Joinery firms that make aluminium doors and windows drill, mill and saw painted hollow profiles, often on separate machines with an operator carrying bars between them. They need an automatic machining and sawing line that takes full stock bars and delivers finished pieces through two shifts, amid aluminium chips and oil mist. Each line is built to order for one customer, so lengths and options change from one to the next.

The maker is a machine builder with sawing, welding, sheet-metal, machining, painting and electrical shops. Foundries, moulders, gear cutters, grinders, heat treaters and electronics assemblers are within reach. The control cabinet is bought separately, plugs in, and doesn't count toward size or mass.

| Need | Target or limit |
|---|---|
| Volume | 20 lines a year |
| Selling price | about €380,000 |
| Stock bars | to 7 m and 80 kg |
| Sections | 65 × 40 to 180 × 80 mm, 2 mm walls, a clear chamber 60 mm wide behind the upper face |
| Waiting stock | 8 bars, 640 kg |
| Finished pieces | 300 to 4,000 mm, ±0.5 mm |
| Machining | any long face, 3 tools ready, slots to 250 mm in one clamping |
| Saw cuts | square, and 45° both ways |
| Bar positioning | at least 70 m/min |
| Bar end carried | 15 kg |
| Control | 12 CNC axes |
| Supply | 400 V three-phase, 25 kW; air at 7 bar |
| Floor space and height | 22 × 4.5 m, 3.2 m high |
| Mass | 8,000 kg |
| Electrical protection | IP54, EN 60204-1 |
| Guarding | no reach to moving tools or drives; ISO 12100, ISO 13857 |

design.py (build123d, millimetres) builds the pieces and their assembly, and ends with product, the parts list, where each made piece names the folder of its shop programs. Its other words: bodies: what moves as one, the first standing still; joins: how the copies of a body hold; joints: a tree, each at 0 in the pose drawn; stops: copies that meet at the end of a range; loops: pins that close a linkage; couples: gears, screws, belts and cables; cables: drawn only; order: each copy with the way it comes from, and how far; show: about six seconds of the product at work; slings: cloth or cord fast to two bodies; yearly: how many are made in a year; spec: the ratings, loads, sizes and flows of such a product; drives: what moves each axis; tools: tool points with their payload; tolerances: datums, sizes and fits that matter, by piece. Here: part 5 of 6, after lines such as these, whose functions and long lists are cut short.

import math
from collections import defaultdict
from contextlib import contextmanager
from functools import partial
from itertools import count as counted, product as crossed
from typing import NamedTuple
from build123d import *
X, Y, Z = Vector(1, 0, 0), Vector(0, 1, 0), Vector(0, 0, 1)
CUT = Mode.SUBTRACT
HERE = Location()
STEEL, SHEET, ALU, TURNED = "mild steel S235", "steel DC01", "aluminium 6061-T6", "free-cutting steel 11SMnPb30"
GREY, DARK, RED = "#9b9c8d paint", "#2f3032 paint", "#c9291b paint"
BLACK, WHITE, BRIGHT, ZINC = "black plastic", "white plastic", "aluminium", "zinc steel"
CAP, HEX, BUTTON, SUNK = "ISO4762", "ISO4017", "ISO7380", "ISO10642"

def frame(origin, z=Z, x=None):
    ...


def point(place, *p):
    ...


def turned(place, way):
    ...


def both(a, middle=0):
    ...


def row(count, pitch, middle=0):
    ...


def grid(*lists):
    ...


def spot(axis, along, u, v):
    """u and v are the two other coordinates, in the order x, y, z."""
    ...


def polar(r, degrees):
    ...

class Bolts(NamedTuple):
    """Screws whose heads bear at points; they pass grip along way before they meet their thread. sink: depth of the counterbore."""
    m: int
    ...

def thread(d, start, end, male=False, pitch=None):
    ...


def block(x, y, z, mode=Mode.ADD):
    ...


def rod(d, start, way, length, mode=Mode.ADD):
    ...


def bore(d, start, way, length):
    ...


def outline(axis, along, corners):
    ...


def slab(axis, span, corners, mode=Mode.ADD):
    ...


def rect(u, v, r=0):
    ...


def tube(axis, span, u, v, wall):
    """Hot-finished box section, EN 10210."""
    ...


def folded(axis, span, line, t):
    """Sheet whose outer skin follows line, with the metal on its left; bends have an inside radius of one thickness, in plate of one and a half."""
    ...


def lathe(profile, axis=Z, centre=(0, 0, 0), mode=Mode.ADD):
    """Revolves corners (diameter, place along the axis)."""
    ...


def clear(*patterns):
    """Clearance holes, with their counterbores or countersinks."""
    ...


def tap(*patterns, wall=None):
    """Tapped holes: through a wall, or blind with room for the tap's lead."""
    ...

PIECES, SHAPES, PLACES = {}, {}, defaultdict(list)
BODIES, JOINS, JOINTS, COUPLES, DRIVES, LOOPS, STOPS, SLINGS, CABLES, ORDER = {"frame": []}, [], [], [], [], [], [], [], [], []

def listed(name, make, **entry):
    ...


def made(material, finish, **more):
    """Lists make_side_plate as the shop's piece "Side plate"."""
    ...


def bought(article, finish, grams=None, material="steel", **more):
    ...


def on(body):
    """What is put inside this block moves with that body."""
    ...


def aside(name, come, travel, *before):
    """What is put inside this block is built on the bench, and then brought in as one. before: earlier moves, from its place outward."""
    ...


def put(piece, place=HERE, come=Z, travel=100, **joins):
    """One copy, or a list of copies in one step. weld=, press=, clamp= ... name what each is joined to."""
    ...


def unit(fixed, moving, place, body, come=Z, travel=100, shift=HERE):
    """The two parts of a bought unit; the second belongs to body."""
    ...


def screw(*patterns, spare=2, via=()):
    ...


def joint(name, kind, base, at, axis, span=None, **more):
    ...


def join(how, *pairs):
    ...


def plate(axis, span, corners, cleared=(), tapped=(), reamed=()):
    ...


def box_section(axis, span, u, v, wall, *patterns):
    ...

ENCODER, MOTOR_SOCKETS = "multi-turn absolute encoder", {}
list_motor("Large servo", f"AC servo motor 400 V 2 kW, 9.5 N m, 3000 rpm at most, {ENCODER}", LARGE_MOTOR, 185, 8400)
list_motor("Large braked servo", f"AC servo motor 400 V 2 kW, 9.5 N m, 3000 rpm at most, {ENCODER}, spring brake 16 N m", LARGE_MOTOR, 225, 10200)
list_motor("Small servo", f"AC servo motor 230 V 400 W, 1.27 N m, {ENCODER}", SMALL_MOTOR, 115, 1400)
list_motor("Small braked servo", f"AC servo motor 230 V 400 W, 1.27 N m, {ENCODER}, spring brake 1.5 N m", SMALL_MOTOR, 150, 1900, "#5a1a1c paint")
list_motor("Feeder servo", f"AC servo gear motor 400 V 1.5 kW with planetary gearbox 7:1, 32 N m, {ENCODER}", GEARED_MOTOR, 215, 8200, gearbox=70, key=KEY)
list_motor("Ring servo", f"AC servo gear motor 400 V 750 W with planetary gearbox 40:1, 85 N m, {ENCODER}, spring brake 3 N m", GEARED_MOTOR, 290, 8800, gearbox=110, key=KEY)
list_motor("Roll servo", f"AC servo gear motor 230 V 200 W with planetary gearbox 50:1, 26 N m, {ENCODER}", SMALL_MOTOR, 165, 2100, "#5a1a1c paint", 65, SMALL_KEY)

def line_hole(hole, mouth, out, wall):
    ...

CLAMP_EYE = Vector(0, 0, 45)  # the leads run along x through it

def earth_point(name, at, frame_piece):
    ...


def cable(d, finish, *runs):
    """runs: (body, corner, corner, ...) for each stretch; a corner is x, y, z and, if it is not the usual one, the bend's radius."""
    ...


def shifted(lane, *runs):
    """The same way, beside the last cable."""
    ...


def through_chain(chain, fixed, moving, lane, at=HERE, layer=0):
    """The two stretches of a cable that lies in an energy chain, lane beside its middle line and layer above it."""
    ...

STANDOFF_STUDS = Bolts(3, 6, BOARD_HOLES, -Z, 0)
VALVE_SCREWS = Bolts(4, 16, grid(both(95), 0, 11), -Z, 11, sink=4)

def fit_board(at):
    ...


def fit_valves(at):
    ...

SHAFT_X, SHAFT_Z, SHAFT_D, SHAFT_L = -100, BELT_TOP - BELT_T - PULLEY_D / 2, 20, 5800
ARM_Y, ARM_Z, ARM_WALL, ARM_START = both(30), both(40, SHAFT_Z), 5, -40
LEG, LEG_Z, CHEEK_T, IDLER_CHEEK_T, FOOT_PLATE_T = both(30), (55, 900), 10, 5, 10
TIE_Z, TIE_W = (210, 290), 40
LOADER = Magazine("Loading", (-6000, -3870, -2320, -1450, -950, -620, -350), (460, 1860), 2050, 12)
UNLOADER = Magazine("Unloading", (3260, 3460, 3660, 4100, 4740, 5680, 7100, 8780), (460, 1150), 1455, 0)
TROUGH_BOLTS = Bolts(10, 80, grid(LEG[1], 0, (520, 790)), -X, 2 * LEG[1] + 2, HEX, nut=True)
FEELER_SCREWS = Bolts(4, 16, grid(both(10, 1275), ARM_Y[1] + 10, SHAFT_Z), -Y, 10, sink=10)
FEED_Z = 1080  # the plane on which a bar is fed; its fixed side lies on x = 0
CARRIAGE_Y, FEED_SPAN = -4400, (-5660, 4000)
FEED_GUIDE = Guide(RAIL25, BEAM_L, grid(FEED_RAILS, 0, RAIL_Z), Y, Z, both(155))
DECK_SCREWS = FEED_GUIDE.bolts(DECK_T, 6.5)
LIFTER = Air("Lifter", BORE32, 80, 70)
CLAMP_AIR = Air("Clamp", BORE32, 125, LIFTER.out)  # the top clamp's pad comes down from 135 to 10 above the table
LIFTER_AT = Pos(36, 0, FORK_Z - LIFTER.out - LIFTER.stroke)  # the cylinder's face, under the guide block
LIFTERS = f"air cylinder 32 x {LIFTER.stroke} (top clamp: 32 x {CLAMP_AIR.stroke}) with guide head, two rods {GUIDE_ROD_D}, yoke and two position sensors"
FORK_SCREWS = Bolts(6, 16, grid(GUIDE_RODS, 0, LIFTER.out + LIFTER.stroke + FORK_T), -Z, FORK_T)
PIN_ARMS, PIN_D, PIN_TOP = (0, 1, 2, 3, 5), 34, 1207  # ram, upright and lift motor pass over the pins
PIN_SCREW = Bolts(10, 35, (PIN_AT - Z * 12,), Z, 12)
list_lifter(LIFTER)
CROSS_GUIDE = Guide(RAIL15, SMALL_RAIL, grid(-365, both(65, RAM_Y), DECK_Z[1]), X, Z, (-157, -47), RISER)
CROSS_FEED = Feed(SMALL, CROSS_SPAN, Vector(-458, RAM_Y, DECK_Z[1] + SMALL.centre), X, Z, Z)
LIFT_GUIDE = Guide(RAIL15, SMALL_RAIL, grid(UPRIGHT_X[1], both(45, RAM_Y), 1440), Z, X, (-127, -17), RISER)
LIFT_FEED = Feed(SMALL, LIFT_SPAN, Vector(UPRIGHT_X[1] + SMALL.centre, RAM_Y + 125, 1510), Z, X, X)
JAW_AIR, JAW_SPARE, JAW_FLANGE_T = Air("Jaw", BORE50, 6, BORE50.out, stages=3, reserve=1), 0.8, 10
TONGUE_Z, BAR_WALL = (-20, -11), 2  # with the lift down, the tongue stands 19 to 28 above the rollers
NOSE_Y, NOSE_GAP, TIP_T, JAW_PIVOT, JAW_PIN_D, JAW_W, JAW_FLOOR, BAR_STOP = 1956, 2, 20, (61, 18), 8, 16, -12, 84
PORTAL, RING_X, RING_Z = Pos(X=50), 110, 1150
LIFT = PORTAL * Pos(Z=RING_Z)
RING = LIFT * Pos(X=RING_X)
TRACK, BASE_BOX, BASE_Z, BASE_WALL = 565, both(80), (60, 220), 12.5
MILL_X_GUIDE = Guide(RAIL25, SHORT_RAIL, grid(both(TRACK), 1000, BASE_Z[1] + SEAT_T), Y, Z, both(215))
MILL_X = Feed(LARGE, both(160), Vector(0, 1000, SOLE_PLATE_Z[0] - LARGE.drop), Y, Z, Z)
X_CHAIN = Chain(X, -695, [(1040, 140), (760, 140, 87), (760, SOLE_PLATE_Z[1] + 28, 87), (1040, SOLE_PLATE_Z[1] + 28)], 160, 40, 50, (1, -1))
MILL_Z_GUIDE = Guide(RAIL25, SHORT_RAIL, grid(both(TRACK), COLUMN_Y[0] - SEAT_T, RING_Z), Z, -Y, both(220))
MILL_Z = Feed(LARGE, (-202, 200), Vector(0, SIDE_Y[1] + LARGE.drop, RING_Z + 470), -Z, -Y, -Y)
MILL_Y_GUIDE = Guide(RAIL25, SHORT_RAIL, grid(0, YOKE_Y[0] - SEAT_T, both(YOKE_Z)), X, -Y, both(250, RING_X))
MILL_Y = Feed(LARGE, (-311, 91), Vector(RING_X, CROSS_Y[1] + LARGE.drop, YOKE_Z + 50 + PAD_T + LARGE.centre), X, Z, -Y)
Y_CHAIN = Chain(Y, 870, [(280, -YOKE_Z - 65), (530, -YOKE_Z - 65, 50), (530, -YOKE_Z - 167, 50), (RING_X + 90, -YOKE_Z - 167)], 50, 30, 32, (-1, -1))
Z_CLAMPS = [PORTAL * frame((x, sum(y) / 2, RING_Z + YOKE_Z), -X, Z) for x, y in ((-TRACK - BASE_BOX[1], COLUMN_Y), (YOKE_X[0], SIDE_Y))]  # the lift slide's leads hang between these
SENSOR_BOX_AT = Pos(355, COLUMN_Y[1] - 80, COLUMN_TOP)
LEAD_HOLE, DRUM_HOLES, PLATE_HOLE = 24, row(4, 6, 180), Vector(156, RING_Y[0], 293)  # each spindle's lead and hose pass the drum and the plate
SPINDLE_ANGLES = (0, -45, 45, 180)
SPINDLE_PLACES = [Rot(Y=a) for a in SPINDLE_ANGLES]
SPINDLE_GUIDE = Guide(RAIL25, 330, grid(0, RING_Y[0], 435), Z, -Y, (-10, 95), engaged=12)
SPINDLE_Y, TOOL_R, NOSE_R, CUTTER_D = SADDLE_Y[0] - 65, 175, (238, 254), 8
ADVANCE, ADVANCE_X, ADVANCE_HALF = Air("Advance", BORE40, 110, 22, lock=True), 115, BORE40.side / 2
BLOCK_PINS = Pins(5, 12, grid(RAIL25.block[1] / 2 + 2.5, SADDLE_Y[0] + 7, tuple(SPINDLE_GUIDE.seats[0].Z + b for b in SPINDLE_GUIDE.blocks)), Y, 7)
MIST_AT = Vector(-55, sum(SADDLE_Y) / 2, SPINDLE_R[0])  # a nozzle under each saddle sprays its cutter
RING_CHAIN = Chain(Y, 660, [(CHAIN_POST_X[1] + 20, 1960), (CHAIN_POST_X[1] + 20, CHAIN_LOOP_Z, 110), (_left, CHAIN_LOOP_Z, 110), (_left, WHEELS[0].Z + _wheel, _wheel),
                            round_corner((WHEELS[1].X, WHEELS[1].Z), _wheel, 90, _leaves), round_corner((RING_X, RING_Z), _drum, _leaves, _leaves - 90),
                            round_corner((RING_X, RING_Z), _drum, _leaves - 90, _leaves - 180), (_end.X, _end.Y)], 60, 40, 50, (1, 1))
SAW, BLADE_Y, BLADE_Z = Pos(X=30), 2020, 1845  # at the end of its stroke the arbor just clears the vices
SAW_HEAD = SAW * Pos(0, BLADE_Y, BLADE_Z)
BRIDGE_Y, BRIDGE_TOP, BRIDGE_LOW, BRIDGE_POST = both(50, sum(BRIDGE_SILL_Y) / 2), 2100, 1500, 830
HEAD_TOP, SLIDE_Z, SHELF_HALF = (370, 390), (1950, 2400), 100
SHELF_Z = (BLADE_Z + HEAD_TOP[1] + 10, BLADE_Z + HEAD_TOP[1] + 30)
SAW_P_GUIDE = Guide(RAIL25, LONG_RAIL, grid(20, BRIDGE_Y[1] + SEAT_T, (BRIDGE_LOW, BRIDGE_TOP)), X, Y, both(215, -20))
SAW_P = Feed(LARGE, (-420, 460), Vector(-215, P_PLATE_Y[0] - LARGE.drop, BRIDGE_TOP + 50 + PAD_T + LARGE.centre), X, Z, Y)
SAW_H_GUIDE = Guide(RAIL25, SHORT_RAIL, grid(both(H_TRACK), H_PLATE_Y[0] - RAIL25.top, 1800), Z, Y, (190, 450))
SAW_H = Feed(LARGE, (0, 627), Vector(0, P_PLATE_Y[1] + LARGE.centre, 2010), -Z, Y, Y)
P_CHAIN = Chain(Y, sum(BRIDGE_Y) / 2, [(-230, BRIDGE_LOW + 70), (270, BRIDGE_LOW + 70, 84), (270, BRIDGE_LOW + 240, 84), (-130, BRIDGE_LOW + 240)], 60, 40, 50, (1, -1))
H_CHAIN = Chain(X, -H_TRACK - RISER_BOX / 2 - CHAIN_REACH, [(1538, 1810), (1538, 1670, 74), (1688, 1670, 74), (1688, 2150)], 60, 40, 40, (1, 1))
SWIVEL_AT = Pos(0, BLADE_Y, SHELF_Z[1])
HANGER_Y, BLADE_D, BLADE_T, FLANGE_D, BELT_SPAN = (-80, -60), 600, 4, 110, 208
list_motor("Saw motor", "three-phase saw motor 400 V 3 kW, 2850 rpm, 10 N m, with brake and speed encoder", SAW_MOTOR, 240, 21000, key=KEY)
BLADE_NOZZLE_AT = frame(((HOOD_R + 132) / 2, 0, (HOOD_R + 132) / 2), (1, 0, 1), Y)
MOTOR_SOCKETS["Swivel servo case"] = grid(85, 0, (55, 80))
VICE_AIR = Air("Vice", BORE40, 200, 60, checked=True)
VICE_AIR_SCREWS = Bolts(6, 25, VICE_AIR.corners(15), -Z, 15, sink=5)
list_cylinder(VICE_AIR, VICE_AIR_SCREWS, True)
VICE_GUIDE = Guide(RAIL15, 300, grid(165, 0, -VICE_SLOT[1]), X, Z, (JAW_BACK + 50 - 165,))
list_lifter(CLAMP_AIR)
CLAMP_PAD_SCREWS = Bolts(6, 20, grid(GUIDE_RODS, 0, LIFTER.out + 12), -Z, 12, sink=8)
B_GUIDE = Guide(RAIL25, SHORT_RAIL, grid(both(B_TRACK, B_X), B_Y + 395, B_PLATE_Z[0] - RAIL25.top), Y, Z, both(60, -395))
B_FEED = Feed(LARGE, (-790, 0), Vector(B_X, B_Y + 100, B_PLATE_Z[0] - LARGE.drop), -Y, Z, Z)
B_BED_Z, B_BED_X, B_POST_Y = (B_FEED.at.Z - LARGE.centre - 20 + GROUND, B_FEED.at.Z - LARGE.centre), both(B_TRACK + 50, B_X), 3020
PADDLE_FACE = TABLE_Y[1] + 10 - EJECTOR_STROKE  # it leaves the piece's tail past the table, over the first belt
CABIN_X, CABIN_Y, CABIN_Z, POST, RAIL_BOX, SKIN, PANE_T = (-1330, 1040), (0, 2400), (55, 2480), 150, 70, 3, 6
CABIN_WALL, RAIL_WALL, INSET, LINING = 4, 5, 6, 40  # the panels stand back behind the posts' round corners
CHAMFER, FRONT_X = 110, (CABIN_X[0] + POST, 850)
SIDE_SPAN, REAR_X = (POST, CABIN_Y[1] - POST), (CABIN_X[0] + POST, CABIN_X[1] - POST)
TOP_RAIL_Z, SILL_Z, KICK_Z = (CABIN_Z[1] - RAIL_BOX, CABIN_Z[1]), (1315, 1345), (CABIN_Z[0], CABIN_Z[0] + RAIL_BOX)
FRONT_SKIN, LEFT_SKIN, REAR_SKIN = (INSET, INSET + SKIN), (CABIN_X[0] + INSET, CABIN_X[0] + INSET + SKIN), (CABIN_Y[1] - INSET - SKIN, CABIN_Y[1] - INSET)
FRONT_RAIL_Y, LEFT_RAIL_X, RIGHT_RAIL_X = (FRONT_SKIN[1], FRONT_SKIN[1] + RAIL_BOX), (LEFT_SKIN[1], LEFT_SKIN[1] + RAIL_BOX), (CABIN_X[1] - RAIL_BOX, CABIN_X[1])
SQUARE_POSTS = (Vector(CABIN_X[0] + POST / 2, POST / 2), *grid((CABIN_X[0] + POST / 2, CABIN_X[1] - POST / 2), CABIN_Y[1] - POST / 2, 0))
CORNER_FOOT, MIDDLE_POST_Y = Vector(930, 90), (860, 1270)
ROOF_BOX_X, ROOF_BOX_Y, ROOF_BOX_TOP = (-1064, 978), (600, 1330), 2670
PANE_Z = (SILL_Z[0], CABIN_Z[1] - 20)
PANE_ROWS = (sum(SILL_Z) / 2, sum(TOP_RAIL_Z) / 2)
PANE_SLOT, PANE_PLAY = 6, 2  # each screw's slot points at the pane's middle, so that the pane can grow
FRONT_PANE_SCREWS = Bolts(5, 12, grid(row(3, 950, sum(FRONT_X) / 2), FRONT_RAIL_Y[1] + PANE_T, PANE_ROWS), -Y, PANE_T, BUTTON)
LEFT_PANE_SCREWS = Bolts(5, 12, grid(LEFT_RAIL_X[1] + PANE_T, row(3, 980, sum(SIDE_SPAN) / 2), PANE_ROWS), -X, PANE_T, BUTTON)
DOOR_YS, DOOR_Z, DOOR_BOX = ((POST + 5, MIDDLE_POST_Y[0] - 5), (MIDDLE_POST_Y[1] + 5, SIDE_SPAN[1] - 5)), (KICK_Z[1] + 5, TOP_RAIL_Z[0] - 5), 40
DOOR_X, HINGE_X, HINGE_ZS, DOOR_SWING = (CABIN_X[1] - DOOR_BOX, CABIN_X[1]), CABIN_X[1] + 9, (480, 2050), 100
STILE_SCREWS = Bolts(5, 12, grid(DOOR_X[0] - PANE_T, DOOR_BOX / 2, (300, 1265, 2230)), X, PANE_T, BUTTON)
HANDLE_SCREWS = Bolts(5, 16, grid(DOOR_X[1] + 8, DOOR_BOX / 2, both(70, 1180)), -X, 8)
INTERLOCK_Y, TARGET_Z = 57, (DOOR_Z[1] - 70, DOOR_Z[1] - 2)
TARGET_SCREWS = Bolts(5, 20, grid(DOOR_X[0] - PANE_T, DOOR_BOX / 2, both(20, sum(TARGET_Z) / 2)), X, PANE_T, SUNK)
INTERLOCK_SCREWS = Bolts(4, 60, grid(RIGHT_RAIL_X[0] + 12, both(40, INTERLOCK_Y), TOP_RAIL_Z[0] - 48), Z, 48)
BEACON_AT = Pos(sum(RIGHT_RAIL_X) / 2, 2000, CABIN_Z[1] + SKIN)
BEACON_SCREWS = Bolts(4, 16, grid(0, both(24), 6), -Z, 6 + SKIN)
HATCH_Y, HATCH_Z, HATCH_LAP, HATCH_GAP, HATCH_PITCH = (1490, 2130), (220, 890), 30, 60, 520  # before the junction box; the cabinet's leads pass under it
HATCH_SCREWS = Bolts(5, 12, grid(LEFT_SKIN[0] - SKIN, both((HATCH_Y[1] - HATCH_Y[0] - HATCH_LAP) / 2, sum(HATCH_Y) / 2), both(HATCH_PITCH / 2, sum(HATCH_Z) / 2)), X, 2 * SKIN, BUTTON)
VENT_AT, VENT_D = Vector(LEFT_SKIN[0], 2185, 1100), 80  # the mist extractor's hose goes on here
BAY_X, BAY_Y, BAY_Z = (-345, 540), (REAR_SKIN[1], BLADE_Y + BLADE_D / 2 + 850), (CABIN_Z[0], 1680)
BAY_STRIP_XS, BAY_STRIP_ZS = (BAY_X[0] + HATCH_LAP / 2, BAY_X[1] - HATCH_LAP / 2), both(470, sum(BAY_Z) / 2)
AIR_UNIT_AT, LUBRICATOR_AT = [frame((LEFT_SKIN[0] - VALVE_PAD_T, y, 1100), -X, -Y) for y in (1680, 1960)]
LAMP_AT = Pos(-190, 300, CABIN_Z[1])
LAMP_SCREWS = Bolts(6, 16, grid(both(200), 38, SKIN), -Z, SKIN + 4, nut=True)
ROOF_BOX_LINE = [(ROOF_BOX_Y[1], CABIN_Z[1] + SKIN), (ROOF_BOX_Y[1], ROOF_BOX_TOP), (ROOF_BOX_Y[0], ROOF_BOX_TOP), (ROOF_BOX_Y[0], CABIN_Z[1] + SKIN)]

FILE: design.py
@made(SHEET, GREY)
def make_roof_box():
    with BuildPart() as part:
        folded(X, (ROOF_BOX_X[0] + SKIN, ROOF_BOX_X[1] - SKIN), ROOF_BOX_LINE, SKIN)
    return part.part


@made(SHEET, GREY)
def make_roof_box_end():
    return plate(X, (0, SKIN), [ROOF_BOX_LINE[0], *[(*p, 2 * SKIN) for p in ROOF_BOX_LINE[1:3]], ROOF_BOX_LINE[3]])


def pane_slots(screws):
    middle = sum(screws.points, Vector()) / len(screws.points)
    return [[p + (p - middle).normalized() * end for end in both(PANE_PLAY)] for p in screws.points]


def pane(axis, span, corners, screws):
    with BuildPart() as part:
        slab(axis, span, corners)
        with BuildSketch(*[Plane((a + b) / 2, b - a, screws.way) for a, b in pane_slots(screws)]):
            SlotCenterToCenter(2 * PANE_PLAY, PANE_SLOT)
        extrude(amount=screws.grip, mode=CUT)
    return part.part


@made("PC", "clear")
def make_front_pane():
    return pane(Y, (FRONT_RAIL_Y[1], FRONT_RAIL_Y[1] + PANE_T), rect((FRONT_X[0] + 3, FRONT_X[1] - 3), PANE_Z), FRONT_PANE_SCREWS)


@made("PC", "clear")
def make_left_pane():
    return pane(X, (LEFT_RAIL_X[1], LEFT_RAIL_X[1] + PANE_T), rect((SIDE_SPAN[0] + 3, SIDE_SPAN[1] - 3), PANE_Z), LEFT_PANE_SCREWS)


@made(STEEL, DARK)
def make_door_stile():
    with BuildPart() as part:
        tube(Z, DOOR_Z, DOOR_X, (0, DOOR_BOX), RAIL_WALL)
        tap(STILE_SCREWS, HANDLE_SCREWS, TARGET_SCREWS, wall=RAIL_WALL)
    return part.part


def door_rail(y):
    return box_section(Y, (y[0] + DOOR_BOX, y[1] - DOOR_BOX), DOOR_X, (0, DOOR_BOX), 3)


def door_pane_screws(y):
    return STILE_SCREWS.at(Pos(Y=y[0]), Pos(Y=y[1] - DOOR_BOX))


def door_pane(y):
    (a, b), (low, high), notch = (y[0] + 6, y[1] - 8), (DOOR_Z[0] + 10, DOOR_Z[1] - 10), (y[0] + DOOR_BOX + 2, TARGET_Z[0] - 4)
    return pane(X, (DOOR_X[0] - PANE_T, DOOR_X[0]), [(a, low), (b, low), (b, high), (notch[0], high), (*notch, 4), (a, notch[1])], door_pane_screws(y))


@made(STEEL, DARK)
def make_narrow_door_rail():
    return door_rail(DOOR_YS[0])


@made(STEEL, DARK)
def make_wide_door_rail():
    return door_rail(DOOR_YS[1])


@made("PC", "smoked clear")
def make_narrow_door_pane():
    return door_pane(DOOR_YS[0])


@made("PC", "smoked clear")
def make_wide_door_pane():
    return door_pane(DOOR_YS[1])


HINGE = f"weld-on hinge 100 with a stop at {DOOR_SWING} degrees"


@bought(HINGE, DARK, 110)
def make_hinge_pin_half():
    with BuildPart() as part:
        lathe([(0, -50), (16, -50), (16, -20), (8, -20), (8, 20), (16, 20), (16, 50), (0, 50)])
        for z in ((-50, -20), (20, 50)):
            block((-9, -4), (4, 34), z)
            slab(Z, z, rect((0, 12), both(4)))
        block((-9, -4), (9, 34), both(20))
        extrude(Rot(Z=DOOR_SWING) * outline(Z, -50, rect((-4, 4), (-20, -8.5))), amount=100, dir=Z)  # the stop
    return part.part


@bought(HINGE, DARK, 90)
def make_hinge_socket_half():
    with BuildPart() as part:
        lathe(rect((8.1, 16), both(19.9)))
        block((-9, -4), (-34, -4), both(19.9))
    return part.part


@bought("bow handle 140", BLACK, 70, "PA6-GF30")
def make_door_handle():
    x, (low, high) = DOOR_X[1], both(82, 1180)
    with BuildPart() as part:
        slab(Y, both(11, DOOR_BOX / 2), [(x, low), (x + 8, low), (x + 8, low + 22), (x + 48, low + 22, 14), (x + 48, high - 22, 14), (x + 8, high - 22), (x + 8, high), (x, high),
                                         (x, high - 34), (x + 34, high - 34, 5), (x + 34, low + 34, 5), (x, low + 34)])
        clear(HANDLE_SCREWS)
    return part.part


@bought("door interlock switch with magnetic guard locking, 24 V, two safety outputs", "#d9b521 plastic", 380, "PA6-GF30")
def make_door_interlock():
    with BuildPart() as part:
        block((RIGHT_RAIL_X[0] - 16, DOOR_X[0] - PANE_T), both(55, INTERLOCK_Y), (TOP_RAIL_Z[0] - 48, TOP_RAIL_Z[0]))
        clear(INTERLOCK_SCREWS)
    return part.part


@bought("coded armature plate for the door interlock", ZINC, 110)
def make_interlock_plate():
    return plate(X, (DOOR_X[0] - PANE_T, DOOR_X[0]), rect((2, DOOR_BOX - 2), TARGET_Z, 3), [TARGET_SCREWS])


BEACON, BEACON_FOOT, BEACON_LENS = "stack light 24 V 5 W, three lenses, on a stem", 130, 55


@bought(BEACON, BLACK, 200, "PC")
def make_beacon_stem():
    with BuildPart() as part:
        lathe([(0, 0), (62, 0), (62, 6), (25, 6), (25, 95), (62, 105), (62, BEACON_FOOT), (0, BEACON_FOOT)])
        clear(BEACON_SCREWS)
    return part.part


def make_beacon_lens():
    with BuildPart() as part:
        lathe([(0, 0), (62, 0), (62, BEACON_LENS, 3), (0, BEACON_LENS)])
    return part.part


for _colour, _finish in (("Green", "#4f9a4a plastic"), ("Amber", "#e88a1e plastic"), ("Red", "#d63a1c plastic")):
    listed(f"{_colour} beacon lens", make_beacon_lens, bought=BEACON, material="PC", finish=_finish, grams=60)


@bought("LED machine lamp 24 V 18 W, 560 long, on two brackets", WHITE, 900, "PC")
def make_cabin_lamp():
    with BuildPart() as part:
        rod(56, (-280, 0, -105), X, 560)
        for x in both(200):
            block(both(12, x), (-4, 4), (-80, 0))
            block(both(12, x), (-4, 50), (-4, 0))
        clear(LAMP_SCREWS)
    return part.part


def build_cabin():
    with aside("cabin", Z, 2700):
        left, back_left, back_right = posts = put("Cabin post", [Pos(p) for p in SQUARE_POSTS])
        corner = put("Corner post")
        for p, post in zip(SQUARE_POSTS, posts):
            put("Cabin foot plate", Pos(p), -Z, weld=post)
        put("Corner foot plate", come=-Z, weld=corner)
        front = put("Front top rail", weld=[left, corner])
        sill = put("Front sill", come=-Y, weld=[left, corner])
        rails = put("Left rail", [HERE, Pos(Z=PANE_ROWS[0] - PANE_ROWS[1])], -X, weld=[left, back_left])
        right = put("Right top rail", weld=[corner, back_right])
        kick = put("Kick rail", come=X, weld=[corner, back_right])
        put("Kick rail", Pos(X=LEFT_RAIL_X[0] - RIGHT_RAIL_X[0]), -X, weld=[left, back_left])
        rear = put("Rear rail", weld=[back_left, back_right])
        middle = put("Middle post", come=X, weld=[right, kick])
        put("Front panel", come=-Y, weld=[left, corner, sill])
        panels = [put("Front skirt", come=-Y, weld=[left, corner]), put("Left panel", come=-X, weld=[left, back_left, rails[1]]),
                  put("Rear panel", come=Y, weld=[back_left, back_right, rear])]
        put("Hatch strip", [HERE, Pos(Y=HATCH_Y[1] - HATCH_Y[0] - HATCH_LAP)], X, 20, weld=panels[1])
        earth_point("cabin", frame((CABIN_X[0] + 115, SIDE_SPAN[1], 200), -Y), back_left)
        put("Valve pad", [AIR_UNIT_AT, LUBRICATOR_AT], -X, 20, weld=panels[1])
        put("Extraction spigot", frame(VENT_AT, -X), -X, 20, weld=panels[1])
        bearer = put("Ejector rail", come=Y, weld=[back_left, back_right])
        put("Ejector beam", come=-Z, weld=bearer)
        sides = put("Bay side", [Pos(X=BAY_X[0] - SKIN), Pos(X=BAY_X[1])], Y, 150, weld=[panels[2], bearer])
        strip = Rot(Z=-90) * Pos(-LEFT_SKIN[1], -HATCH_Y[0] - HATCH_LAP / 2, -sum(HATCH_Z) / 2)
        for x, side in zip(BAY_STRIP_XS, sides):
            put("Hatch strip", [Pos(x, BAY_Y[1], z) * strip for z in BAY_STRIP_ZS], Y, 30, weld=side)
        put("Bay roof", weld=[*sides, panels[2]])
        roof = put("Roof", weld=[front, rear, right, rails[0]])
        box = put("Roof box", weld=roof)
        put("Roof box end", [Pos(X=ROOF_BOX_X[0]), Pos(X=ROOF_BOX_X[1] - SKIN)], Z, 220, weld=[box, roof])
        for k, (y, width, post) in enumerate(zip(DOOR_YS, ("Narrow", "Wide"), (middle, back_right))):
            name = f"door {k + 1}"
            with on(name), aside(name, X, 100):
                stiles = put("Door stile", [Pos(Y=y[0]), Pos(Y=y[1] - DOOR_BOX)])
                put(f"{width} door rail", [Pos(Z=DOOR_Z[0]), Pos(Z=DOOR_Z[1] - DOOR_BOX)], X, weld=stiles)
            for z in HINGE_ZS:
                halves = unit("Hinge pin half", "Hinge socket half", Pos(HINGE_X, y[1] + 2.5, z), name, X, 30)
                join("weld", *zip(halves, (post, stiles[1])))
            STOPS.append({"joint": name, "at": DOOR_SWING, "between": list(halves)})
            joint(name, "hinge", "frame", (HINGE_X, y[1] + 2.5, HINGE_ZS[0]), Z, (0, DOOR_SWING), holds_by="hand")
        put("Leg foot", [Pos(p) for p in (*SQUARE_POSTS, CORNER_FOOT)], -Z)
        for side, inward, panel in zip(("Front", "Left", "Rear"), (Y, X, -Y), panels):
            put(f"{side} lining", come=inward, travel=200, glue=panel)
        put("Front pane", come=Y, travel=150)
        put("Left pane", come=X, travel=150)
        screw(FRONT_PANE_SCREWS, LEFT_PANE_SCREWS)
        for k, (y, width) in enumerate(zip(DOOR_YS, ("Narrow", "Wide"))):
            with on(f"door {k + 1}"):
                put(f"{width} door pane", come=-X, travel=200)
                put("Door handle", Pos(Y=y[0]), X, 30)
                put("Interlock plate", Pos(Y=y[0]), -X, 30)
                screw(door_pane_screws(y), HANDLE_SCREWS.at(Pos(Y=y[0])))
                screw(TARGET_SCREWS.at(Pos(Y=y[0])), via=(-X * 150, -Z * 2400))
            put("Door interlock", Pos(Y=y[0]), -X, 60)
            screw(INTERLOCK_SCREWS.at(Pos(Y=y[0])))
        line_hole(COLUMN_HOLE, (RIGHT_RAIL_X[0], BEACON_AT.position.Y, sum(TOP_RAIL_Z) / 2), -X, right)
        put("Cabin lamp", LAMP_AT, -Z)
        screw(LAMP_SCREWS.at(LAMP_AT))
    put("Hatch", come=-X, travel=20)
    screw(HATCH_SCREWS)
    for piece, at in (("Air unit", AIR_UNIT_AT), ("Mist lubricator", LUBRICATOR_AT)):
        put(piece, at, -X, 30)
        screw(VALVE_SCREWS.at(at))
    put("Beacon stem", BEACON_AT)
    screw(BEACON_SCREWS.at(BEACON_AT))
    for k, colour in enumerate(("Green", "Amber", "Red")):
        put(f"{colour} beacon lens", BEACON_AT * Pos(Z=BEACON_FOOT + k * BEACON_LENS))


# ================================================================ junction box on the base
# Drawn on its back wall, which is welded to the base; z points out of the box.
JUNCTION = frame((PORTAL.position.X - TRACK - BASE_BOX[1], 1810, 320), -X, -Y)
JUNCTION_X, JUNCTION_Y, JUNCTION_DEEP, JUNCTION_T, DUCT_OUT = both(260), both(220), 110, 4, 65
LID_TOP, LID_Y = JUNCTION_DEEP + JUNCTION_T, both(JUNCTION_Y[1] + 30)
SEAL_W, SEAL_T, RIM_W, RIM_Z = 15, 6, 22, (JUNCTION_DEEP - 10, JUNCTION_DEEP - 4)  # the lid seats on the flange and the ends, and then squeezes its seal by a third
# The sockets sit in the fixed front, under the lid; the valves stand above the box, in the open.
LID_LAP, SOCKET_YS = (-78, -54), (-112, -178)
JUNCTION_BOARDS, JUNCTION_VALVES = [Pos(x, 130, JUNCTION_T) for x in (-150, 150, 0)], [Pos(x, JUNCTION_Y[1] + 40, 26) for x in both(120)]
BUS_STATION_AT, TERMINALS_AT, INNER_H = Pos(-125, 25, JUNCTION_T), Pos(85, 25, JUNCTION_T), 35
INNER_SCREWS = Bolts(4, 12, grid(both(92), 0, 7.5), -Z, 7.5)
LID_SCREWS = Bolts(4, 12, grid(row(3, 220), LID_Y[1] - 12, LID_TOP), -Z, JUNCTION_T)
RIM_SCREWS = Bolts(4, 16, grid(both(245), sum(LID_LAP) / 2, LID_TOP), -Z, LID_TOP - RIM_Z[1])
SOCKETS = [Pos(p) for p in grid(both(90), SOCKET_YS, RIM_Z[1])]
SOCKET_SCREWS = Bolts(4, 12, grid(both(65), both(16), 5), -Z, 5)  # size 24B: holes 130 x 32, cut-out 108 x 35


@made(STEEL, GREY)
def make_junction_box():
    (a, b), deep = JUNCTION_Y, JUNCTION_DEEP
    with BuildPart() as part:
        folded(X, JUNCTION_X, [(a, deep), (a, 0), (b, 0), (b, deep - JUNCTION_T), (LID_Y[1], deep - JUNCTION_T)], JUNCTION_T)
        tap(LID_SCREWS, STANDOFF_STUDS.at(*JUNCTION_BOARDS), INNER_SCREWS.at(BUS_STATION_AT, TERMINALS_AT), wall=JUNCTION_T)
    return part.part


def box_inside(margin=0, corner=0, low=LID_LAP[1]):
    return rect(both(JUNCTION_X[1] - margin), (low + margin, JUNCTION_Y[1] - JUNCTION_T - margin), corner)


@made(STEEL, GREY)
def make_junction_box_rim():
    with BuildPart() as part:
        slab(Z, RIM_Z, box_inside(low=JUNCTION_Y[0] + JUNCTION_T))
        slab(Z, RIM_Z, box_inside(RIM_W, 5), CUT)
        for at in SOCKETS:
            slab(Z, RIM_Z, rect(both(54, at.position.X), both(17.5, at.position.Y), 3), CUT)
        tap(SOCKET_SCREWS.at(*SOCKETS), RIM_SCREWS, wall=RIM_Z[1] - RIM_Z[0])
    return part.part


def terminal_row(count, pitch, wide):
    with BuildPart() as part:
        slab(Z, (0, INNER_SCREWS.grip), rect(both(100), both(17.5), 2))  # top-hat rail, EN 60715
        with Locations(*grid(row(count, pitch), 0, (4 + INNER_H) / 2)):
            Box(pitch - 1, wide, INNER_H - 4)
        clear(INNER_SCREWS)
    return part.part


@bought("fieldbus I/O station 24 V 8 W on its rail: 56 inputs, 32 outputs, 16 safe inputs, 4 safe outputs", "#c9ccd0 plastic", 650, "PC")
def make_bus_station():
    return terminal_row(10, 17, 90)


@bought("terminal strip 400 V 24 A on its rail, four-level motor terminals with earth", "#8d9094 plastic", 520, "PA6")
def make_terminal_strip():
    return terminal_row(28, 6, 90)


@bought(f"EPDM foam seal strip {SEAL_W} x {SEAL_T}, closed cells, self-adhesive, cut to length and joined", "#26272a plastic", 22, "foam")
def make_lid_seal():
    z = (RIM_Z[1], RIM_Z[1] + SEAL_T)
    with BuildPart() as part:
        slab(Z, z, box_inside(4, 8 + SEAL_W))
        slab(Z, z, box_inside(4 + SEAL_W, 8), CUT)
    return part.part


def cable_way(over=0):
    return rect(both(120 + over, 50), both(30 + over, 55), 25 + over)


@made(SHEET, GREY)
def make_junction_box_end():
    with BuildPart() as part:
        slab(X, (0, SKIN), rect(JUNCTION_Y, (0, JUNCTION_DEEP), 2 * JUNCTION_T))
        slab(X, (0, SKIN), cable_way(), CUT)
    return part.part


@bought("push-in cable entry frame 250 x 70, rubber", "black rubber", 110, "rubber EPDM")
def make_cable_entry():
    with BuildPart() as part:  # its split inserts close round each lead and grip it; they are drawn as one open slit
        slab(X, (SKIN, SKIN + 3), cable_way(6))
        slab(X, (-3, SKIN), cable_way(0.1))
        slab(X, (-3, SKIN + 3), rect(both(104, 50), both(19, 59), 8), CUT)
    return part.part


@made(STEEL, GREY)
def make_junction_box_lid():
    return plate(Z, (JUNCTION_DEEP, LID_TOP), rect(both(JUNCTION_X[1] + SKIN), (LID_LAP[0], LID_Y[1]), 5), [LID_SCREWS, RIM_SCREWS])


@bought("keyed heavy-duty panel connector, size 24B, 400 V 16 A a pole, with earth contact and gasket", "#8a8d90 paint", 380, "aluminium")
def make_cabinet_socket():
    with BuildPart() as part:  # its gasket is drawn as part of its flange
        slab(Z, (0, 5), rect(both(70), both(21.5), 5))
        slab(Z, (5, 30), rect(both(60), both(21), 4))
        slab(Z, (-20, 0), rect(both(52), both(16), 3))
        slab(Z, (16, 30), rect(both(54), both(17), 2), CUT)
        clear(SOCKET_SCREWS)
    return part.part


@bought("air service unit G1/4: lockable shut-off valve, filter, regulator to 7 bar, two-channel safety dump and soft-start valve 24 V 4 W, pressure switch", "#c9ccd0 plastic", 750, "aluminium")
def make_air_unit():
    with BuildPart() as part:
        slab(Z, (0, VALVE_SCREWS.grip), rect(both(104), both(20), 4))
        block(both(62), both(20), (4, 54))
        lathe([(0, -95), (30, -95, 6), (38, -20), (0, -20)], Y, (-40, 0, 30))
        rod(34, (0, 20, 30), Y, 45)
        rod(36, (0, 0, 54), Z, 18)
        block((26, 58), (20, 62), (12, 46))  # the dump valve's coils
        clear(VALVE_SCREWS)
    return part.part


@bought("minimum-quantity lubricator, 1 l, five metering pumps with solenoid valves 24 V 2 W", "#c9ccd0 plastic", 1900, "aluminium")
def make_mist_lubricator():
    with BuildPart() as part:
        slab(Z, (0, VALVE_SCREWS.grip), rect(both(104), both(20), 4))
        block(both(60), (-70, 30), (4, 104))
        rod(96, (0, 30, 54), Y, 150)
        clear(VALVE_SCREWS)
    return part.part


def build_junction_box(rim):
    for at in JUNCTION_BOARDS:
        fit_board(JUNCTION * at)
    for at in JUNCTION_VALVES:
        fit_valves(JUNCTION * at)
    for piece, at in (("Bus station", BUS_STATION_AT), ("Terminal strip", TERMINALS_AT)):
        put(piece, JUNCTION * at, -X, 120)
        screw(INNER_SCREWS.at(JUNCTION * at))
    put("Cabinet socket", [JUNCTION * at for at in SOCKETS], -X, 40)
    screw(SOCKET_SCREWS.at(*[JUNCTION * at for at in SOCKETS]))
    put("Lid seal", JUNCTION, -X, 30, glue=rim)
    put("Junction box lid", JUNCTION, -X, 30)
    screw(LID_SCREWS.at(JUNCTION), RIM_SCREWS.at(JUNCTION))


# ================================================================ console
# Drawn about its column, the operator at -y.
CONSOLE = Pos(2220, 210) * Rot(Z=65)
COLUMN_D, CONSOLE_TOP, DISH_Z, SHELF_HEIGHT, TRAY_HEIGHT, SCREEN_Z = 127, 1500, (12, 22, 75), 605, 845, 1385
SCREEN_Y = -COLUMN_D / 2 - 6
COLUMN_HOLE, COLUMN_HOLE_ZS = 22, (130, SCREEN_Z - 110)  # the leads go in and out at the back
SCREEN_SCREWS = Bolts(6, 16, grid(both(100), SCREEN_Y + 6, both(50, SCREEN_Z)), -Y, 6)  # VESA 200 x 100
KEYBOARD_SCREWS = Bolts(4, 12, grid(both(170), -235, TRAY_HEIGHT), Z, 3)
PANEL_SCREWS = Bolts(5, 16, grid(0, -COLUMN_D / 2 - 8, (905, 1225)), Y, 8)
PANEL_LEAD_Z, STOP_BUTTON_AT = 1060, frame((0, -COLUMN_D / 2 - 36, 955), -Y, X)


def disc(d, z, hole=0):
    with BuildPart() as part:
        lathe(rect((hole, d), z))
    return part.part


@made(STEEL, "#55565a paint")
def make_console_base():
    return disc(610, (0, DISH_Z[0]), 100)


@made(STEEL, "#55565a paint")
def make_console_base_ring():
    return disc(430, DISH_Z[:2], 100)


@made(STEEL, "#9a9da3 paint")
def make_console_collar():
    with BuildPart() as part:
        lathe([(COLUMN_D + 0.4, DISH_Z[1]), (215, DISH_Z[1]), (215, DISH_Z[1] + 12), (150, DISH_Z[2]), (COLUMN_D + 0.4, DISH_Z[2])])
    return part.part


@made(STEEL, DARK)
def make_console_column():
    with BuildPart() as part:
        lathe(rect((COLUMN_D - 10, COLUMN_D), (DISH_Z[1], CONSOLE_TOP)))
        tap(PANEL_SCREWS, wall=6)
        bore(COLUMN_HOLE, grid(0, 0, COLUMN_HOLE_ZS), Y, COLUMN_D)
        bore(14, (0, 0, PANEL_LEAD_Z), -Y, COLUMN_D)
    return part.part


@made(STEEL, DARK)
def make_column_cap():
    return disc(COLUMN_D, (CONSOLE_TOP, CONSOLE_TOP + 3))


@made(STEEL, "#b9babd paint")
def make_console_shelf():
    with BuildPart() as part:
        slab(Z, (SHELF_HEIGHT, SHELF_HEIGHT + 6), [(-260, -130, 90), (200, -130, 90), (200, 120, 90), (-40, 190, 200), (-260, 150, 110)])
        bore(COLUMN_D + 0.2, (0, 0, SHELF_HEIGHT), Z, 6)
    return part.part


@made(STEEL, DARK)
def make_keyboard_tray():
    with BuildPart() as part:
        folded(X, both(225), [(-325, TRAY_HEIGHT + 22), (-325, TRAY_HEIGHT), (78, TRAY_HEIGHT)], 3)
        for s in (-1, 1):
            slab(Z, (TRAY_HEIGHT, TRAY_HEIGHT + 3), [(s * 225, -140), (s * 225, 78), (s * 78, 78), (s * 78, -50)], CUT)
        bore(COLUMN_D + 0.2, (0, 0, TRAY_HEIGHT), Z, 3)
        clear(KEYBOARD_SCREWS)
    return part.part


@made(STEEL, DARK)
def make_screen_plate():
    return plate(Y, (SCREEN_Y, SCREEN_Y + 6), rect(both(118), both(68, SCREEN_Z), 8), [SCREEN_SCREWS])


@bought("panel PC 15 inch with touch screen, 24 V 40 W, VESA 200 x 100", "#6d7180 plastic", 4600, "aluminium", threads=SCREEN_SCREWS.threads(12))
def make_screen():
    with BuildPart() as part:
        slab(Y, (SCREEN_Y - 55, SCREEN_Y), rect(both(190), both(135, SCREEN_Z), 12))
        slab(Y, (SCREEN_Y - 55, SCREEN_Y - 50), rect(both(160), both(110, SCREEN_Z), 2), CUT)
        tap(SCREEN_SCREWS, wall=12)
    return part.part


@bought("industrial keyboard, USB", BLACK, 800, "ABS", threads=KEYBOARD_SCREWS.threads(11))
def make_keyboard():
    z = TRAY_HEIGHT + 3
    with BuildPart() as part:
        slab(Z, (z, z + 18), rect(both(210), (-315, -155), 8))
        with Locations(*grid(row(14, 28), row(5, 28, -235), z + 21)):
            Box(23, 23, 6)
        tap(KEYBOARD_SCREWS, wall=11)
    return part.part


@bought("operator's button panel 24 V with feed override", BLACK, 900, "PC", threads=[thread(22, STOP_BUTTON_AT.position, point(STOP_BUTTON_AT, 0, 0, -28), pitch=1.5)])
def make_button_panel():
    y = -COLUMN_D / 2
    with BuildPart() as part:
        slab(Y, (y - 8, y), rect(both(18), (893, 1237), 6))
        slab(Y, (y - 36, y), rect(both(42), (917, 1213), 10))
        rod(22, grid(both(20), y - 36, (1020, 1065, 1110)), -Y, 9)
        rod(40, (0, y - 36, 1170), -Y, 26)
        bore(22, STOP_BUTTON_AT.position, Y, 28)
        clear(PANEL_SCREWS)
    return part.part


@bought("emergency stop button 22 mm, two positive-opening contacts", "#d8402a plastic", 60, "PC", threads=[thread(22, (0, 0, 0), (0, 0, -25), True, 1.5)])
def make_stop_button():
    with BuildPart() as part:
        lathe([(0, -25), (22, -25), (22, 0), (30, 0), (30, 20), (56, 20), (56, 34, 6), (0, 40)])
    return part.part


def build_console():
    at, front = CONSOLE, turned(CONSOLE, -Y)
    with aside("console", Z, 100):
        ring = put("Console base ring", at, weld=put("Console base", at))
        column = put("Console column", at, weld=ring)
        put("Console collar", at, Z, CONSOLE_TOP, weld=ring)
        put("Console shelf", at, Z, CONSOLE_TOP, weld=column)
        put("Keyboard tray", at, Z, CONSOLE_TOP, weld=column)
        put("Column cap", at, weld=column)
        put("Screen plate", at, front, weld=column)
        for z in COLUMN_HOLE_ZS:
            line_hole(COLUMN_HOLE, point(at, 0, COLUMN_D / 2, z), -front, column)
        put("Screen", at, front)
        put("Keyboard", at, Z, 60)
        put("Button panel", at, front)
        put("Stop button", at * STOP_BUTTON_AT, front, 30)  # wired inside the panel, and read through the panel's lead
        screw(SCREEN_SCREWS.at(at), KEYBOARD_SCREWS.at(at), PANEL_SCREWS.at(at))


# ================================================================ what the magazines carry
STOP_PLATE_Y, STOP_PLATE_X, STOP_PLATE_Z, OUTRIGGERS = -127, (85, 1980), (1022, 1145), (640, 1700)
FEED_LANE = 225  # up to here the plate is cut down under the feed plane, so that the widest bar passes over it
STOP_PLATE_SCREWS = Bolts(5, 12, grid(OUTRIGGERS, STOP_PLATE_Y - 30, STOP_PLATE_Z[0] + 3), -Z, 3, BUTTON)
CROSS_TIE_X, CROSS_TIE_Z, CROSS_TIE_ARMS = (LOADER.legs[0] + LEG[1], LOADER.legs[1] - LEG[1]), (TIE_Z[1], TIE_Z[1] + 40), (0, 1, 2, 5)
CURTAIN_X, CURTAIN_Z, CURTAIN_CLAMPS = (590, 1820), (348, 384), (870, 1610)
CURTAIN_SCREWS = Bolts(5, 12, grid(tuple(x + d for x in CURTAIN_CLAMPS for d in both(22)), 30, CROSS_TIE_Z[1] + 5), -Z, 5, BUTTON)
BAR, WIDE_BAR = 60, (165, 45)
BAR_XS, BAR_LENGTHS, WIDE_BAR_L = row(7, 200, 791), (5940, 5940, 5940, 5540, 5540, 6230, 6230), 6230  # each lies between two pegs, against the alignment plate
FED_BAR_END, PIECE_L, SLOT_L = BLADE_Y - BLADE_T / 2, 300, 160
FED_BAR_L, FEED_STEP = round(FED_BAR_END - (CARRIAGE_Y + NOSE_Y + BAR_STOP)), PIECE_L + BLADE_T
EJECT_IDLE = BLADE_Y + BLADE_T / 2 - B_FEED.span[0] - PADDLE_FACE  # the paddle's way until it meets the piece


@made(STEEL, GREY)
def make_outrigger():
    with BuildPart() as part:
        tube(Y, (LOADER.arms[-1] + ARM_Y[1], STOP_PLATE_Y + 5), both(20), (STOP_PLATE_Z[0] - 40, STOP_PLATE_Z[0]), 5)
        tap(STOP_PLATE_SCREWS._replace(points=grid(0, STOP_PLATE_Y - 30, STOP_PLATE_Z[0] + 3)), wall=5)
    return part.part


@made("aluminium 5052-H32", "#d3d5e0 paint")
def make_alignment_plate():
    y, (low, high) = STOP_PLATE_Y + 3, STOP_PLATE_Z
    with BuildPart() as part:
        folded(X, STOP_PLATE_X, [(y - 50, low), (y, low), (y, high)], 3)
        slab(Y, both(5, y), rect((0, FEED_LANE), (FEED_Z - 10, high + 10), 6), CUT)
        clear(STOP_PLATE_SCREWS)
    return part.part


@made(STEEL, GREY)
def make_cross_tie():
    with BuildPart() as part:
        tube(X, CROSS_TIE_X, both(20, 30), CROSS_TIE_Z, 5)
        tap(CURTAIN_SCREWS, wall=5)
    return part.part


CURTAIN = "safety light curtain 1200, type 4, 24 V 5 W, sender or receiver, with swivel clamps"


@bought(CURTAIN, "#efc018 paint", 1500, "aluminium")
def make_light_curtain():
    with BuildPart() as part:
        slab(X, CURTAIN_X, rect(both(17, 30), CURTAIN_Z, 6))
        for x in CURTAIN_X:
            slab(X, both(8, x), rect(both(18, 30), both(19, sum(CURTAIN_Z) / 2), 6))  # end caps
    return part.part

@bought(CURTAIN, ZINC, 70, "zinc")
def make_curtain_clamp():
    z = CROSS_TIE_Z[1]
    with BuildPart() as part:
        slab(Z, (z, z + 5), rect(both(30), both(13, 30), 4))
        block(both(14), (8, 52), (z + 5, CURTAIN_Z[0] + 22))
        slab(X, both(14), rect(both(17, 30), CURTAIN_Z, 6), CUT)
        clear(CURTAIN_SCREWS._replace(points=grid(both(22), 30, z + 5)))
    return part.part


def make_bar(length, width, height, webs, slotted):
    """An extruded door profile: a hollow section with a glazing lip."""
    with BuildPart() as part:
        block((0, width), (-length, 0), (0, height))
        for z in webs:
            block((2, width - 2), (-length, 0), z, CUT)
        if width > BAR:
            block((width, width + 14), (-length, 0), (0, 2))
        else:
            block((width - 8, width), (-length, 0), (24, 32), CUT)
            block((width - 10, width - 8), (-length, 0), (22, 34))
            block((width - 10, width), (-length, 0), (22, 24))
            block((width - 10, width), (-length, 0), (32, 34))
        if slotted:
            r = CUTTER_D / 2 + 0.2
            slab(Z, (height - BAR_WALL, height), rect(both(r, width / 2), both(SLOT_L / 2 + r, SPINDLE_Y - FEED_STEP - FED_BAR_END), r), CUT)
    return part.part


def lay_bar(length, at, wide=False, come=Z, **joins):
    size, webs = (WIDE_BAR, [(2, WIDE_BAR[1] - 2)]) if wide else ((BAR, BAR), [(2, 27), (29, BAR - 2)])
    name = listed(f"{'Wide bar' if wide else 'Bar'} {length}", partial(make_bar, length, *size, webs, length == FED_BAR_L), bought=f"painted aluminium profile {size[0]} x {size[1]}, {length} long",
                  material="aluminium", finish=RED, grams=round(length * (2.3 if wide else 1.6)), prop=True)
    return put(name, at, come, 100 if come is Z else 40, **joins)


def loader_extras(k, at, arm, cheek):
    if k in PIN_ARMS:
        put("Pin shelf", at, Y, 30, weld=cheek)
    if k == len(LOADER.arms) - 1:
        put("Outrigger", [Pos(X=x) for x in OUTRIGGERS], Y, 30, weld=arm)


def dress_loader(got):
    ties = [Pos(Y=LOADER.arms[k] + (10 if k == 0 else 0)) for k in CROSS_TIE_ARMS]
    put("Cross tie", ties, weld=got["tie"])
    for at in ties[::3]:
        put("Curtain clamp", [at * Pos(X=x) for x in CURTAIN_CLAMPS])
        screw(CURTAIN_SCREWS.at(at))
        put("Light curtain", at, Z, 40)
    pins = [Pos(Y=LOADER.arms[k]) for k in PIN_ARMS]
    put("Guide pin", pins)
    screw(PIN_SCREW.at(*pins))
    put("Alignment plate")
    screw(STOP_PLATE_SCREWS, TROUGH_BOLTS.at(Pos(LOADER.legs[0], LOADER.arms[0])))


UNLOADER_SPAN, BRACED_ARMS, FEELER_ARMS = (UNLOADER.legs[0] + LEG[1], UNLOADER.legs[1] - LEG[1]), (0, 6), UNLOADER.arms[:3:2]


@made(STEEL, GREY)
def make_unloading_cross_tie():
    return box_section(X, UNLOADER_SPAN, both(20), CROSS_TIE_Z, 3)


@made(STEEL, DARK)
def make_unloading_brace():
    (a, b), low, high = UNLOADER_SPAN, 400, 790
    return plate(Y, both(4), [(a, low), (b, high), (b, high + 35), (a, low + 35)])


@bought("limit switch with spring whisker, 24 V, IP67", BLACK, 90, "PA6-GF30")
def make_table_feeler():
    """It tells the control that the unloading belts are full."""
    x, y = sum(p.X for p in FEELER_SCREWS.points) / 2, ARM_Y[1]
    with BuildPart() as part:
        block(both(16, x), (y, y + 20), (SHAFT_Z - 25, SHAFT_Z + 35))
        lathe([(0, 35), (12, 35), (12, 50), (6, 55), (6, 95), (2, 100), (2, 150), (0, 150)], Z, (x, y + 10, SHAFT_Z))
        clear(FEELER_SCREWS)
    return part.part


def dress_unloader(got):
    put("Unloading cross tie", [Pos(Y=y) for y in UNLOADER.arms[1::2]], Z, 50, weld=got["tie"])
    for k in BRACED_ARMS:
        put("Unloading brace", Pos(Y=UNLOADER.arms[k]), Y, 50, weld=got["leg"][2 * k:2 * k + 2])
    feelers = [Pos(Y=y) for y in FEELER_ARMS]
    put("Table feeler", feelers, Z, 100)
    screw(FEELER_SCREWS.at(*feelers))


# ================================================================ cables and hoses
ORANGE, GREEN, SIGNAL, HOSE, EARTH = "#e2691b rubber", "#4c8f5a rubber", "#8d9094 rubber", "#ecebe6 plastic", "#a9c23a plastic"
DUCT_X, FLOOR_Z, WAY_Y = JUNCTION.position.X - DUCT_OUT, 30, (1505, 2115)  # the duct beside the base; just outside the junction box's two cable ways
ENTRY_LANES = [iter(grid(row(3, 12, DUCT_X + 6), y, row(18, 11, 370))) for y in WAY_Y]


def place_of(copy):
    piece, _, number = copy.rpartition("-")
    return PLACES[piece][int(number) - 1]


def driver(name):
    """The fixed part of what drives a joint, and the body that carries it."""
    copy = next(d["by"][0] for d in DRIVES if d["joint"] == name)
    return copy, next(body for body, names in BODIES.items() if copy in names)


def terminal_tails(at, xs):
    """The first corners of the leads that start under a row of terminals."""
    return [[point(JUNCTION * at, x, y, z) for y, z in ((-45, 18), (-90, 18), (-90, 80))] for x in xs]


POWER, MAINS, FEEDBACK, CONTROL = [[point(JUNCTION * at, 0, 0, z) for z in (-20, -55)] for at in SOCKETS]
MOTOR_TERMINALS, BUS_TERMINALS = iter(terminal_tails(TERMINALS_AT, row(28, 6))), iter(terminal_tails(BUS_STATION_AT, row(24, 7)))
VALVE_PORTS = iter([point(JUNCTION * at, x, 0, 55) for at in JUNCTION_VALVES[::-1] for x in row(8, -21)])
MIST_PORTS = iter([point(LUBRICATOR_AT, x, -70, 54) for x in row(5, 16)])
BESIDE = [Vector(1, 1, 1) * v for v in (0, 9, -9, 18, -18)]
UNDER_HATCH = HATCH_Z[0] - HATCH_GAP / 2
OVER_SILL = ("frame", (DUCT_X, 1440, 255), (DUCT_X, 1270, 255), (DUCT_X, 1200, FLOOR_Z))
FRONT_WAY, REAR_WAY = (*OVER_SILL, (DUCT_X, -70, FLOOR_Z)), ("frame", (DUCT_X, 2200, FLOOR_Z), (DUCT_X, 2700, FLOOR_Z))
INFEED_WAY, OUTFEED_WAY = (*FRONT_WAY, (200, -70, FLOOR_Z)), (*REAR_WAY, (340, 2700, FLOOR_Z))
VICE_WAY = (*OVER_SILL, (DUCT_X, 72, FLOOR_Z), (-400, 72, FLOOR_Z), (-400, 72, 850))
LIFTER_PORT = point(LIFTER_AT, 0, 0, -LIFTER.length)


def from_box(tail, end=0):
    """From the junction box out through its front (0) or rear (1) cable entry."""
    lane = next(ENTRY_LANES[end])
    return "frame", *tail, lane + Y * (-95 if end else 95), lane


def from_lubricator():
    port = next(MIST_PORTS)
    return "frame", port, (port.X, port.Y, UNDER_HATCH), (-1200, port.Y, UNDER_HATCH), (-900, WAY_Y[0], 245), (DUCT_X - 20, WAY_Y[0], 245)


def motor_leads(name, way, end=0):
    """Power lead with earth and brake cores, and encoder lead. way: the stretches from the box on, for lead 0 and 1."""
    copy, body = driver(name)
    for k, (socket, tail, finish) in enumerate(zip(MOTOR_SOCKETS[copy.rpartition("-")[0]], (next(MOTOR_TERMINALS), FEEDBACK), (ORANGE, GREEN))):
        runs = way(k) if callable(way) else shifted(BESIDE[k], *way)
        cable((10, 7)[k], finish, from_box(tail, end), *runs, (body, point(place_of(copy), socket + X * 55), point(place_of(copy), socket)))


def hose(*runs, end=0, port=None):
    # A cylinder's two hoses and the leads of its two sensors are drawn as one
    port = port or next(VALVE_PORTS)
    cable(8, HOSE, ("frame", port, port - X * 60, (DUCT_X - 20, WAY_Y[end], 680 + (port.Y - JUNCTION.position.Y) * 0.4)), *runs)


def signal(*runs, end=0):
    cable(7, SIGNAL, from_box(next(BUS_TERMINALS), end), *runs)


def wire_mill():
    laid = counted()

    def up_portal(top):
        """Through the portal's chain, and up its column."""
        n = next(laid)
        lane, layer, x, y = row(10, -14)[n // 2], both(6)[n % 2], -610 - 11 * (n // 4), 1115 + 11 * (n % 4)
        (_, low), (_, high), duct = X_CHAIN.corners[0], X_CHAIN.corners[-1], DUCT_X + lane / 2
        return [("frame", (duct, 1440, 290 + layer), (duct, 1300, 245 + layer), (X_CHAIN.middle + lane, 1130, low - layer)),
                *through_chain(X_CHAIN, "frame", "mill X", lane, layer=layer), ("mill X", (X_CHAIN.middle + lane, y, high + layer), (x, y, 650), (x, y, top))]

    def to_yoke(u, v):
        """The loop that hangs between the portal's clamp and the lift slide's."""
        a, b = [point(at, CLAMP_EYE) + Vector(u, v * side, 0) for at, side in zip(Z_CLAMPS, (1, -1))]
        return [*up_portal(a.Z + 130), ("mill X", a + Vector(-25, -20, 130), a + Z * 40, a - Z * 270), ("mill Z", b - Z * 270, b + Z * 90)]

    def to_ring_motor(k):
        y, z, (x, low) = Y_CHAIN.middle + both(8)[k], RING_Z + Y_CHAIN.corners[0][1], Y_CHAIN.corners[-1]
        return [*to_yoke(6, both(6)[k]), ("mill Z", (-600, y, 1560), (-600, y, z)), *through_chain(Y_CHAIN, "mill Z", "mill Y", both(8)[k], LIFT),
                ("mill Y", (x + 25, y, RING_Z + low), (x - 40, y, 630), (x - 40, 983 + 58 * k, 600), (345, 983 + 58 * k, 600), (345, 983 + 58 * k, 710))]

    motor_leads("mill X", lambda k: shifted(BESIDE[k], OVER_SILL, ("frame", (DUCT_X, 524 - 46 * k, FLOOR_Z), (-200, 524 - 46 * k, FLOOR_Z), (-200, 524 - 46 * k, 200 - 9 * k))))
    motor_leads("mill Z", lambda k: [*up_portal(2130 + 12 * k), ("mill X", (250, 1120, 2130 + 12 * k))])
    motor_leads("mill Y", lambda k: [*to_yoke(-6, both(6)[k]), ("mill Z", (-626, 930, 1830 - 12 * k), (-467 - 37 * k, 850, 1830 - 12 * k))])
    motor_leads("ring", to_ring_motor)
    gland = point(PORTAL * SENSOR_BOX_AT, -108, 30, 40)
    signal(*up_portal(gland.Z), ("mill X", gland - X * 100, gland))
    for k, (turn, hole) in enumerate(zip(SPINDLE_PLACES, DRUM_HOLES)):
        slide, at, lane = f"spindle {k + 1} advance", RING * turn, row(4, 11.5)[k]
        reach = math.degrees(math.atan2(PLATE_HOLE.Z, PLATE_HOLE.X)) - SPINDLE_ANGLES[k]
        reach = hole + (reach - hole + 180) % 360 - 180
        power = (slide, SPINDLE_Y, (190, SPINDLE_Y, 400), (190, SPINDLE_Y, 530), (90, SPINDLE_Y, 530))
        air = ("ring", 560, (185, 573, 400), (185, 573, 500), (ADVANCE_X + ADVANCE_HALF, 573, 500))
        mist = (slide, 470, (110, 470, MIST_AT.Z - 15), (110, MIST_AT.Y, MIST_AT.Z - 15), MIST_AT + Vector(7, 0, -15))
        for lay, layer, off, (body, front, *last) in ((partial(cable, 10, ORANGE, from_box(next(MOTOR_TERMINALS))), -8, Vector(-4, 0, 3), power), (hose, 2, Vector(5.5, 0, 3), air),
                                                      (partial(cable, 4, HOSE, from_lubricator()), 10, Vector(0, 0, -7), mist)):
            x, y, mouth = PORTAL.position.X + RING_CHAIN.corners[0][0] + layer, RING_CHAIN.middle + lane, PLATE_HOLE + off
            arc = [point(RING, spot(Y, RING_CHAIN.middle + off.X, *polar(r, hole + (reach - hole) * share))) for r, share in ((440, 0), (335, 0), (320, 0.25), (320, 0.5), (320, 0.75))]
            lay(*up_portal(2150 + layer), ("mill X", (x, 1120 + lane, 2150 + layer), (x, y, 2150 + layer)), *through_chain(RING_CHAIN, "mill X", "ring", lane, PORTAL, layer),
                ("ring", *arc, (*point(at, mouth + Y * 65), 33)), (body, *[point(at, p) for p in ((mouth.X, front, mouth.Z), *last)]))


def wire_saw():
    laid, swivel, top, under = counted(), point(SAW * SWIVEL_AT, 0, 0, 0), SHELF_Z[1] + 165, BLADE_Z + HEAD_TOP[0] - 30

    def to_cross_slide(x):
        """Up the bridge's post, and through its chain as far as x."""
        n = next(laid)
        lane, riser, (_, low), (_, high) = row(4, 11.5)[n % 4], -678 - 11 * n, P_CHAIN.corners[0], P_CHAIN.corners[-1]
        layer, y, face = both(6)[n // 4], P_CHAIN.middle + lane, BRIDGE_Y[0] - 8
        return [("frame", (-680, 1440, 480 + 11 * n), (-680, 1290, 480 + 11 * n), (riser, face - 20, 700), (riser, face, 850), (riser, face, low + 30), (-640, face, low + 30), (-450, y, low + layer)),
                *through_chain(P_CHAIN, "frame", "saw P", lane, SAW, layer), ("saw P", (x, y, high - layer), (x, y, 1900))]

    def to_slide(lane, layer, high):
        x, (y0, _), (y1, _) = swivel.X + H_CHAIN.middle + lane, H_CHAIN.corners[0], H_CHAIN.corners[-1]
        return [*to_cross_slide(x), ("saw P", (x, y0 + layer, 1900)), *through_chain(H_CHAIN, "saw P", "saw H", lane, SAW, layer), ("saw H", (x, y1 - layer, high), (x, 1800, high))]

    def to_head(lane, off):
        """A slack turn above the swivel opens and closes as the head swings, so that the leads aren't twisted."""
        turn = [(swivel.X + u * (r + lane), BLADE_Y + v * (r + lane), top, r) for u, v, r in ((-1, 1, 145), (1, 1, 135), (1, -1, 125), (-1, -1, 100))]
        axis = swivel + off
        return [*to_slide(-lane, 6, top), ("saw H", *turn[:2]), ("saw swivel", *turn[2:], (turn[-1][0], axis.Y, top), (axis.X, axis.Y, top, 35), (axis.X, axis.Y, under, 35))]

    motor_leads("saw P", [("frame", (-940, WAY_Y[0] - 20, 600), (-940, 1620, 800), (-940, 1620, 2150))])
    motor_leads("saw H", lambda k: [*to_cross_slide(-180 - 12 * k), ("saw P", (-180 - 12 * k, SAW_H.at.Y, 1960), (-180 - 12 * k, SAW_H.at.Y, 2354 + 45 * k))])
    motor_leads("saw swivel", lambda k: [*to_slide(both(8)[k], -6, top - 30 + 12 * k), ("saw H", (260, 1800, top - 30 + 12 * k), (260, BLADE_Y, swivel.Z + 55 + 25 * k))])
    motor_leads("saw motor", lambda k: [*to_head(12 * k, X * both(6)[k]), ("saw swivel", (swivel.X + both(6)[k], BLADE_Y - 140, under), (swivel.X + 150, BLADE_Y - 230 - 48 * k, under))])
    spout = [point(SAW_HEAD * BLADE_NOZZLE_AT, 0, 0, z) for z in (70, 16)]
    cable(4, HOSE, from_lubricator(), *to_head(-12, Y * 10), ("saw swivel", (swivel.X + 200, BLADE_Y, under), *spout))
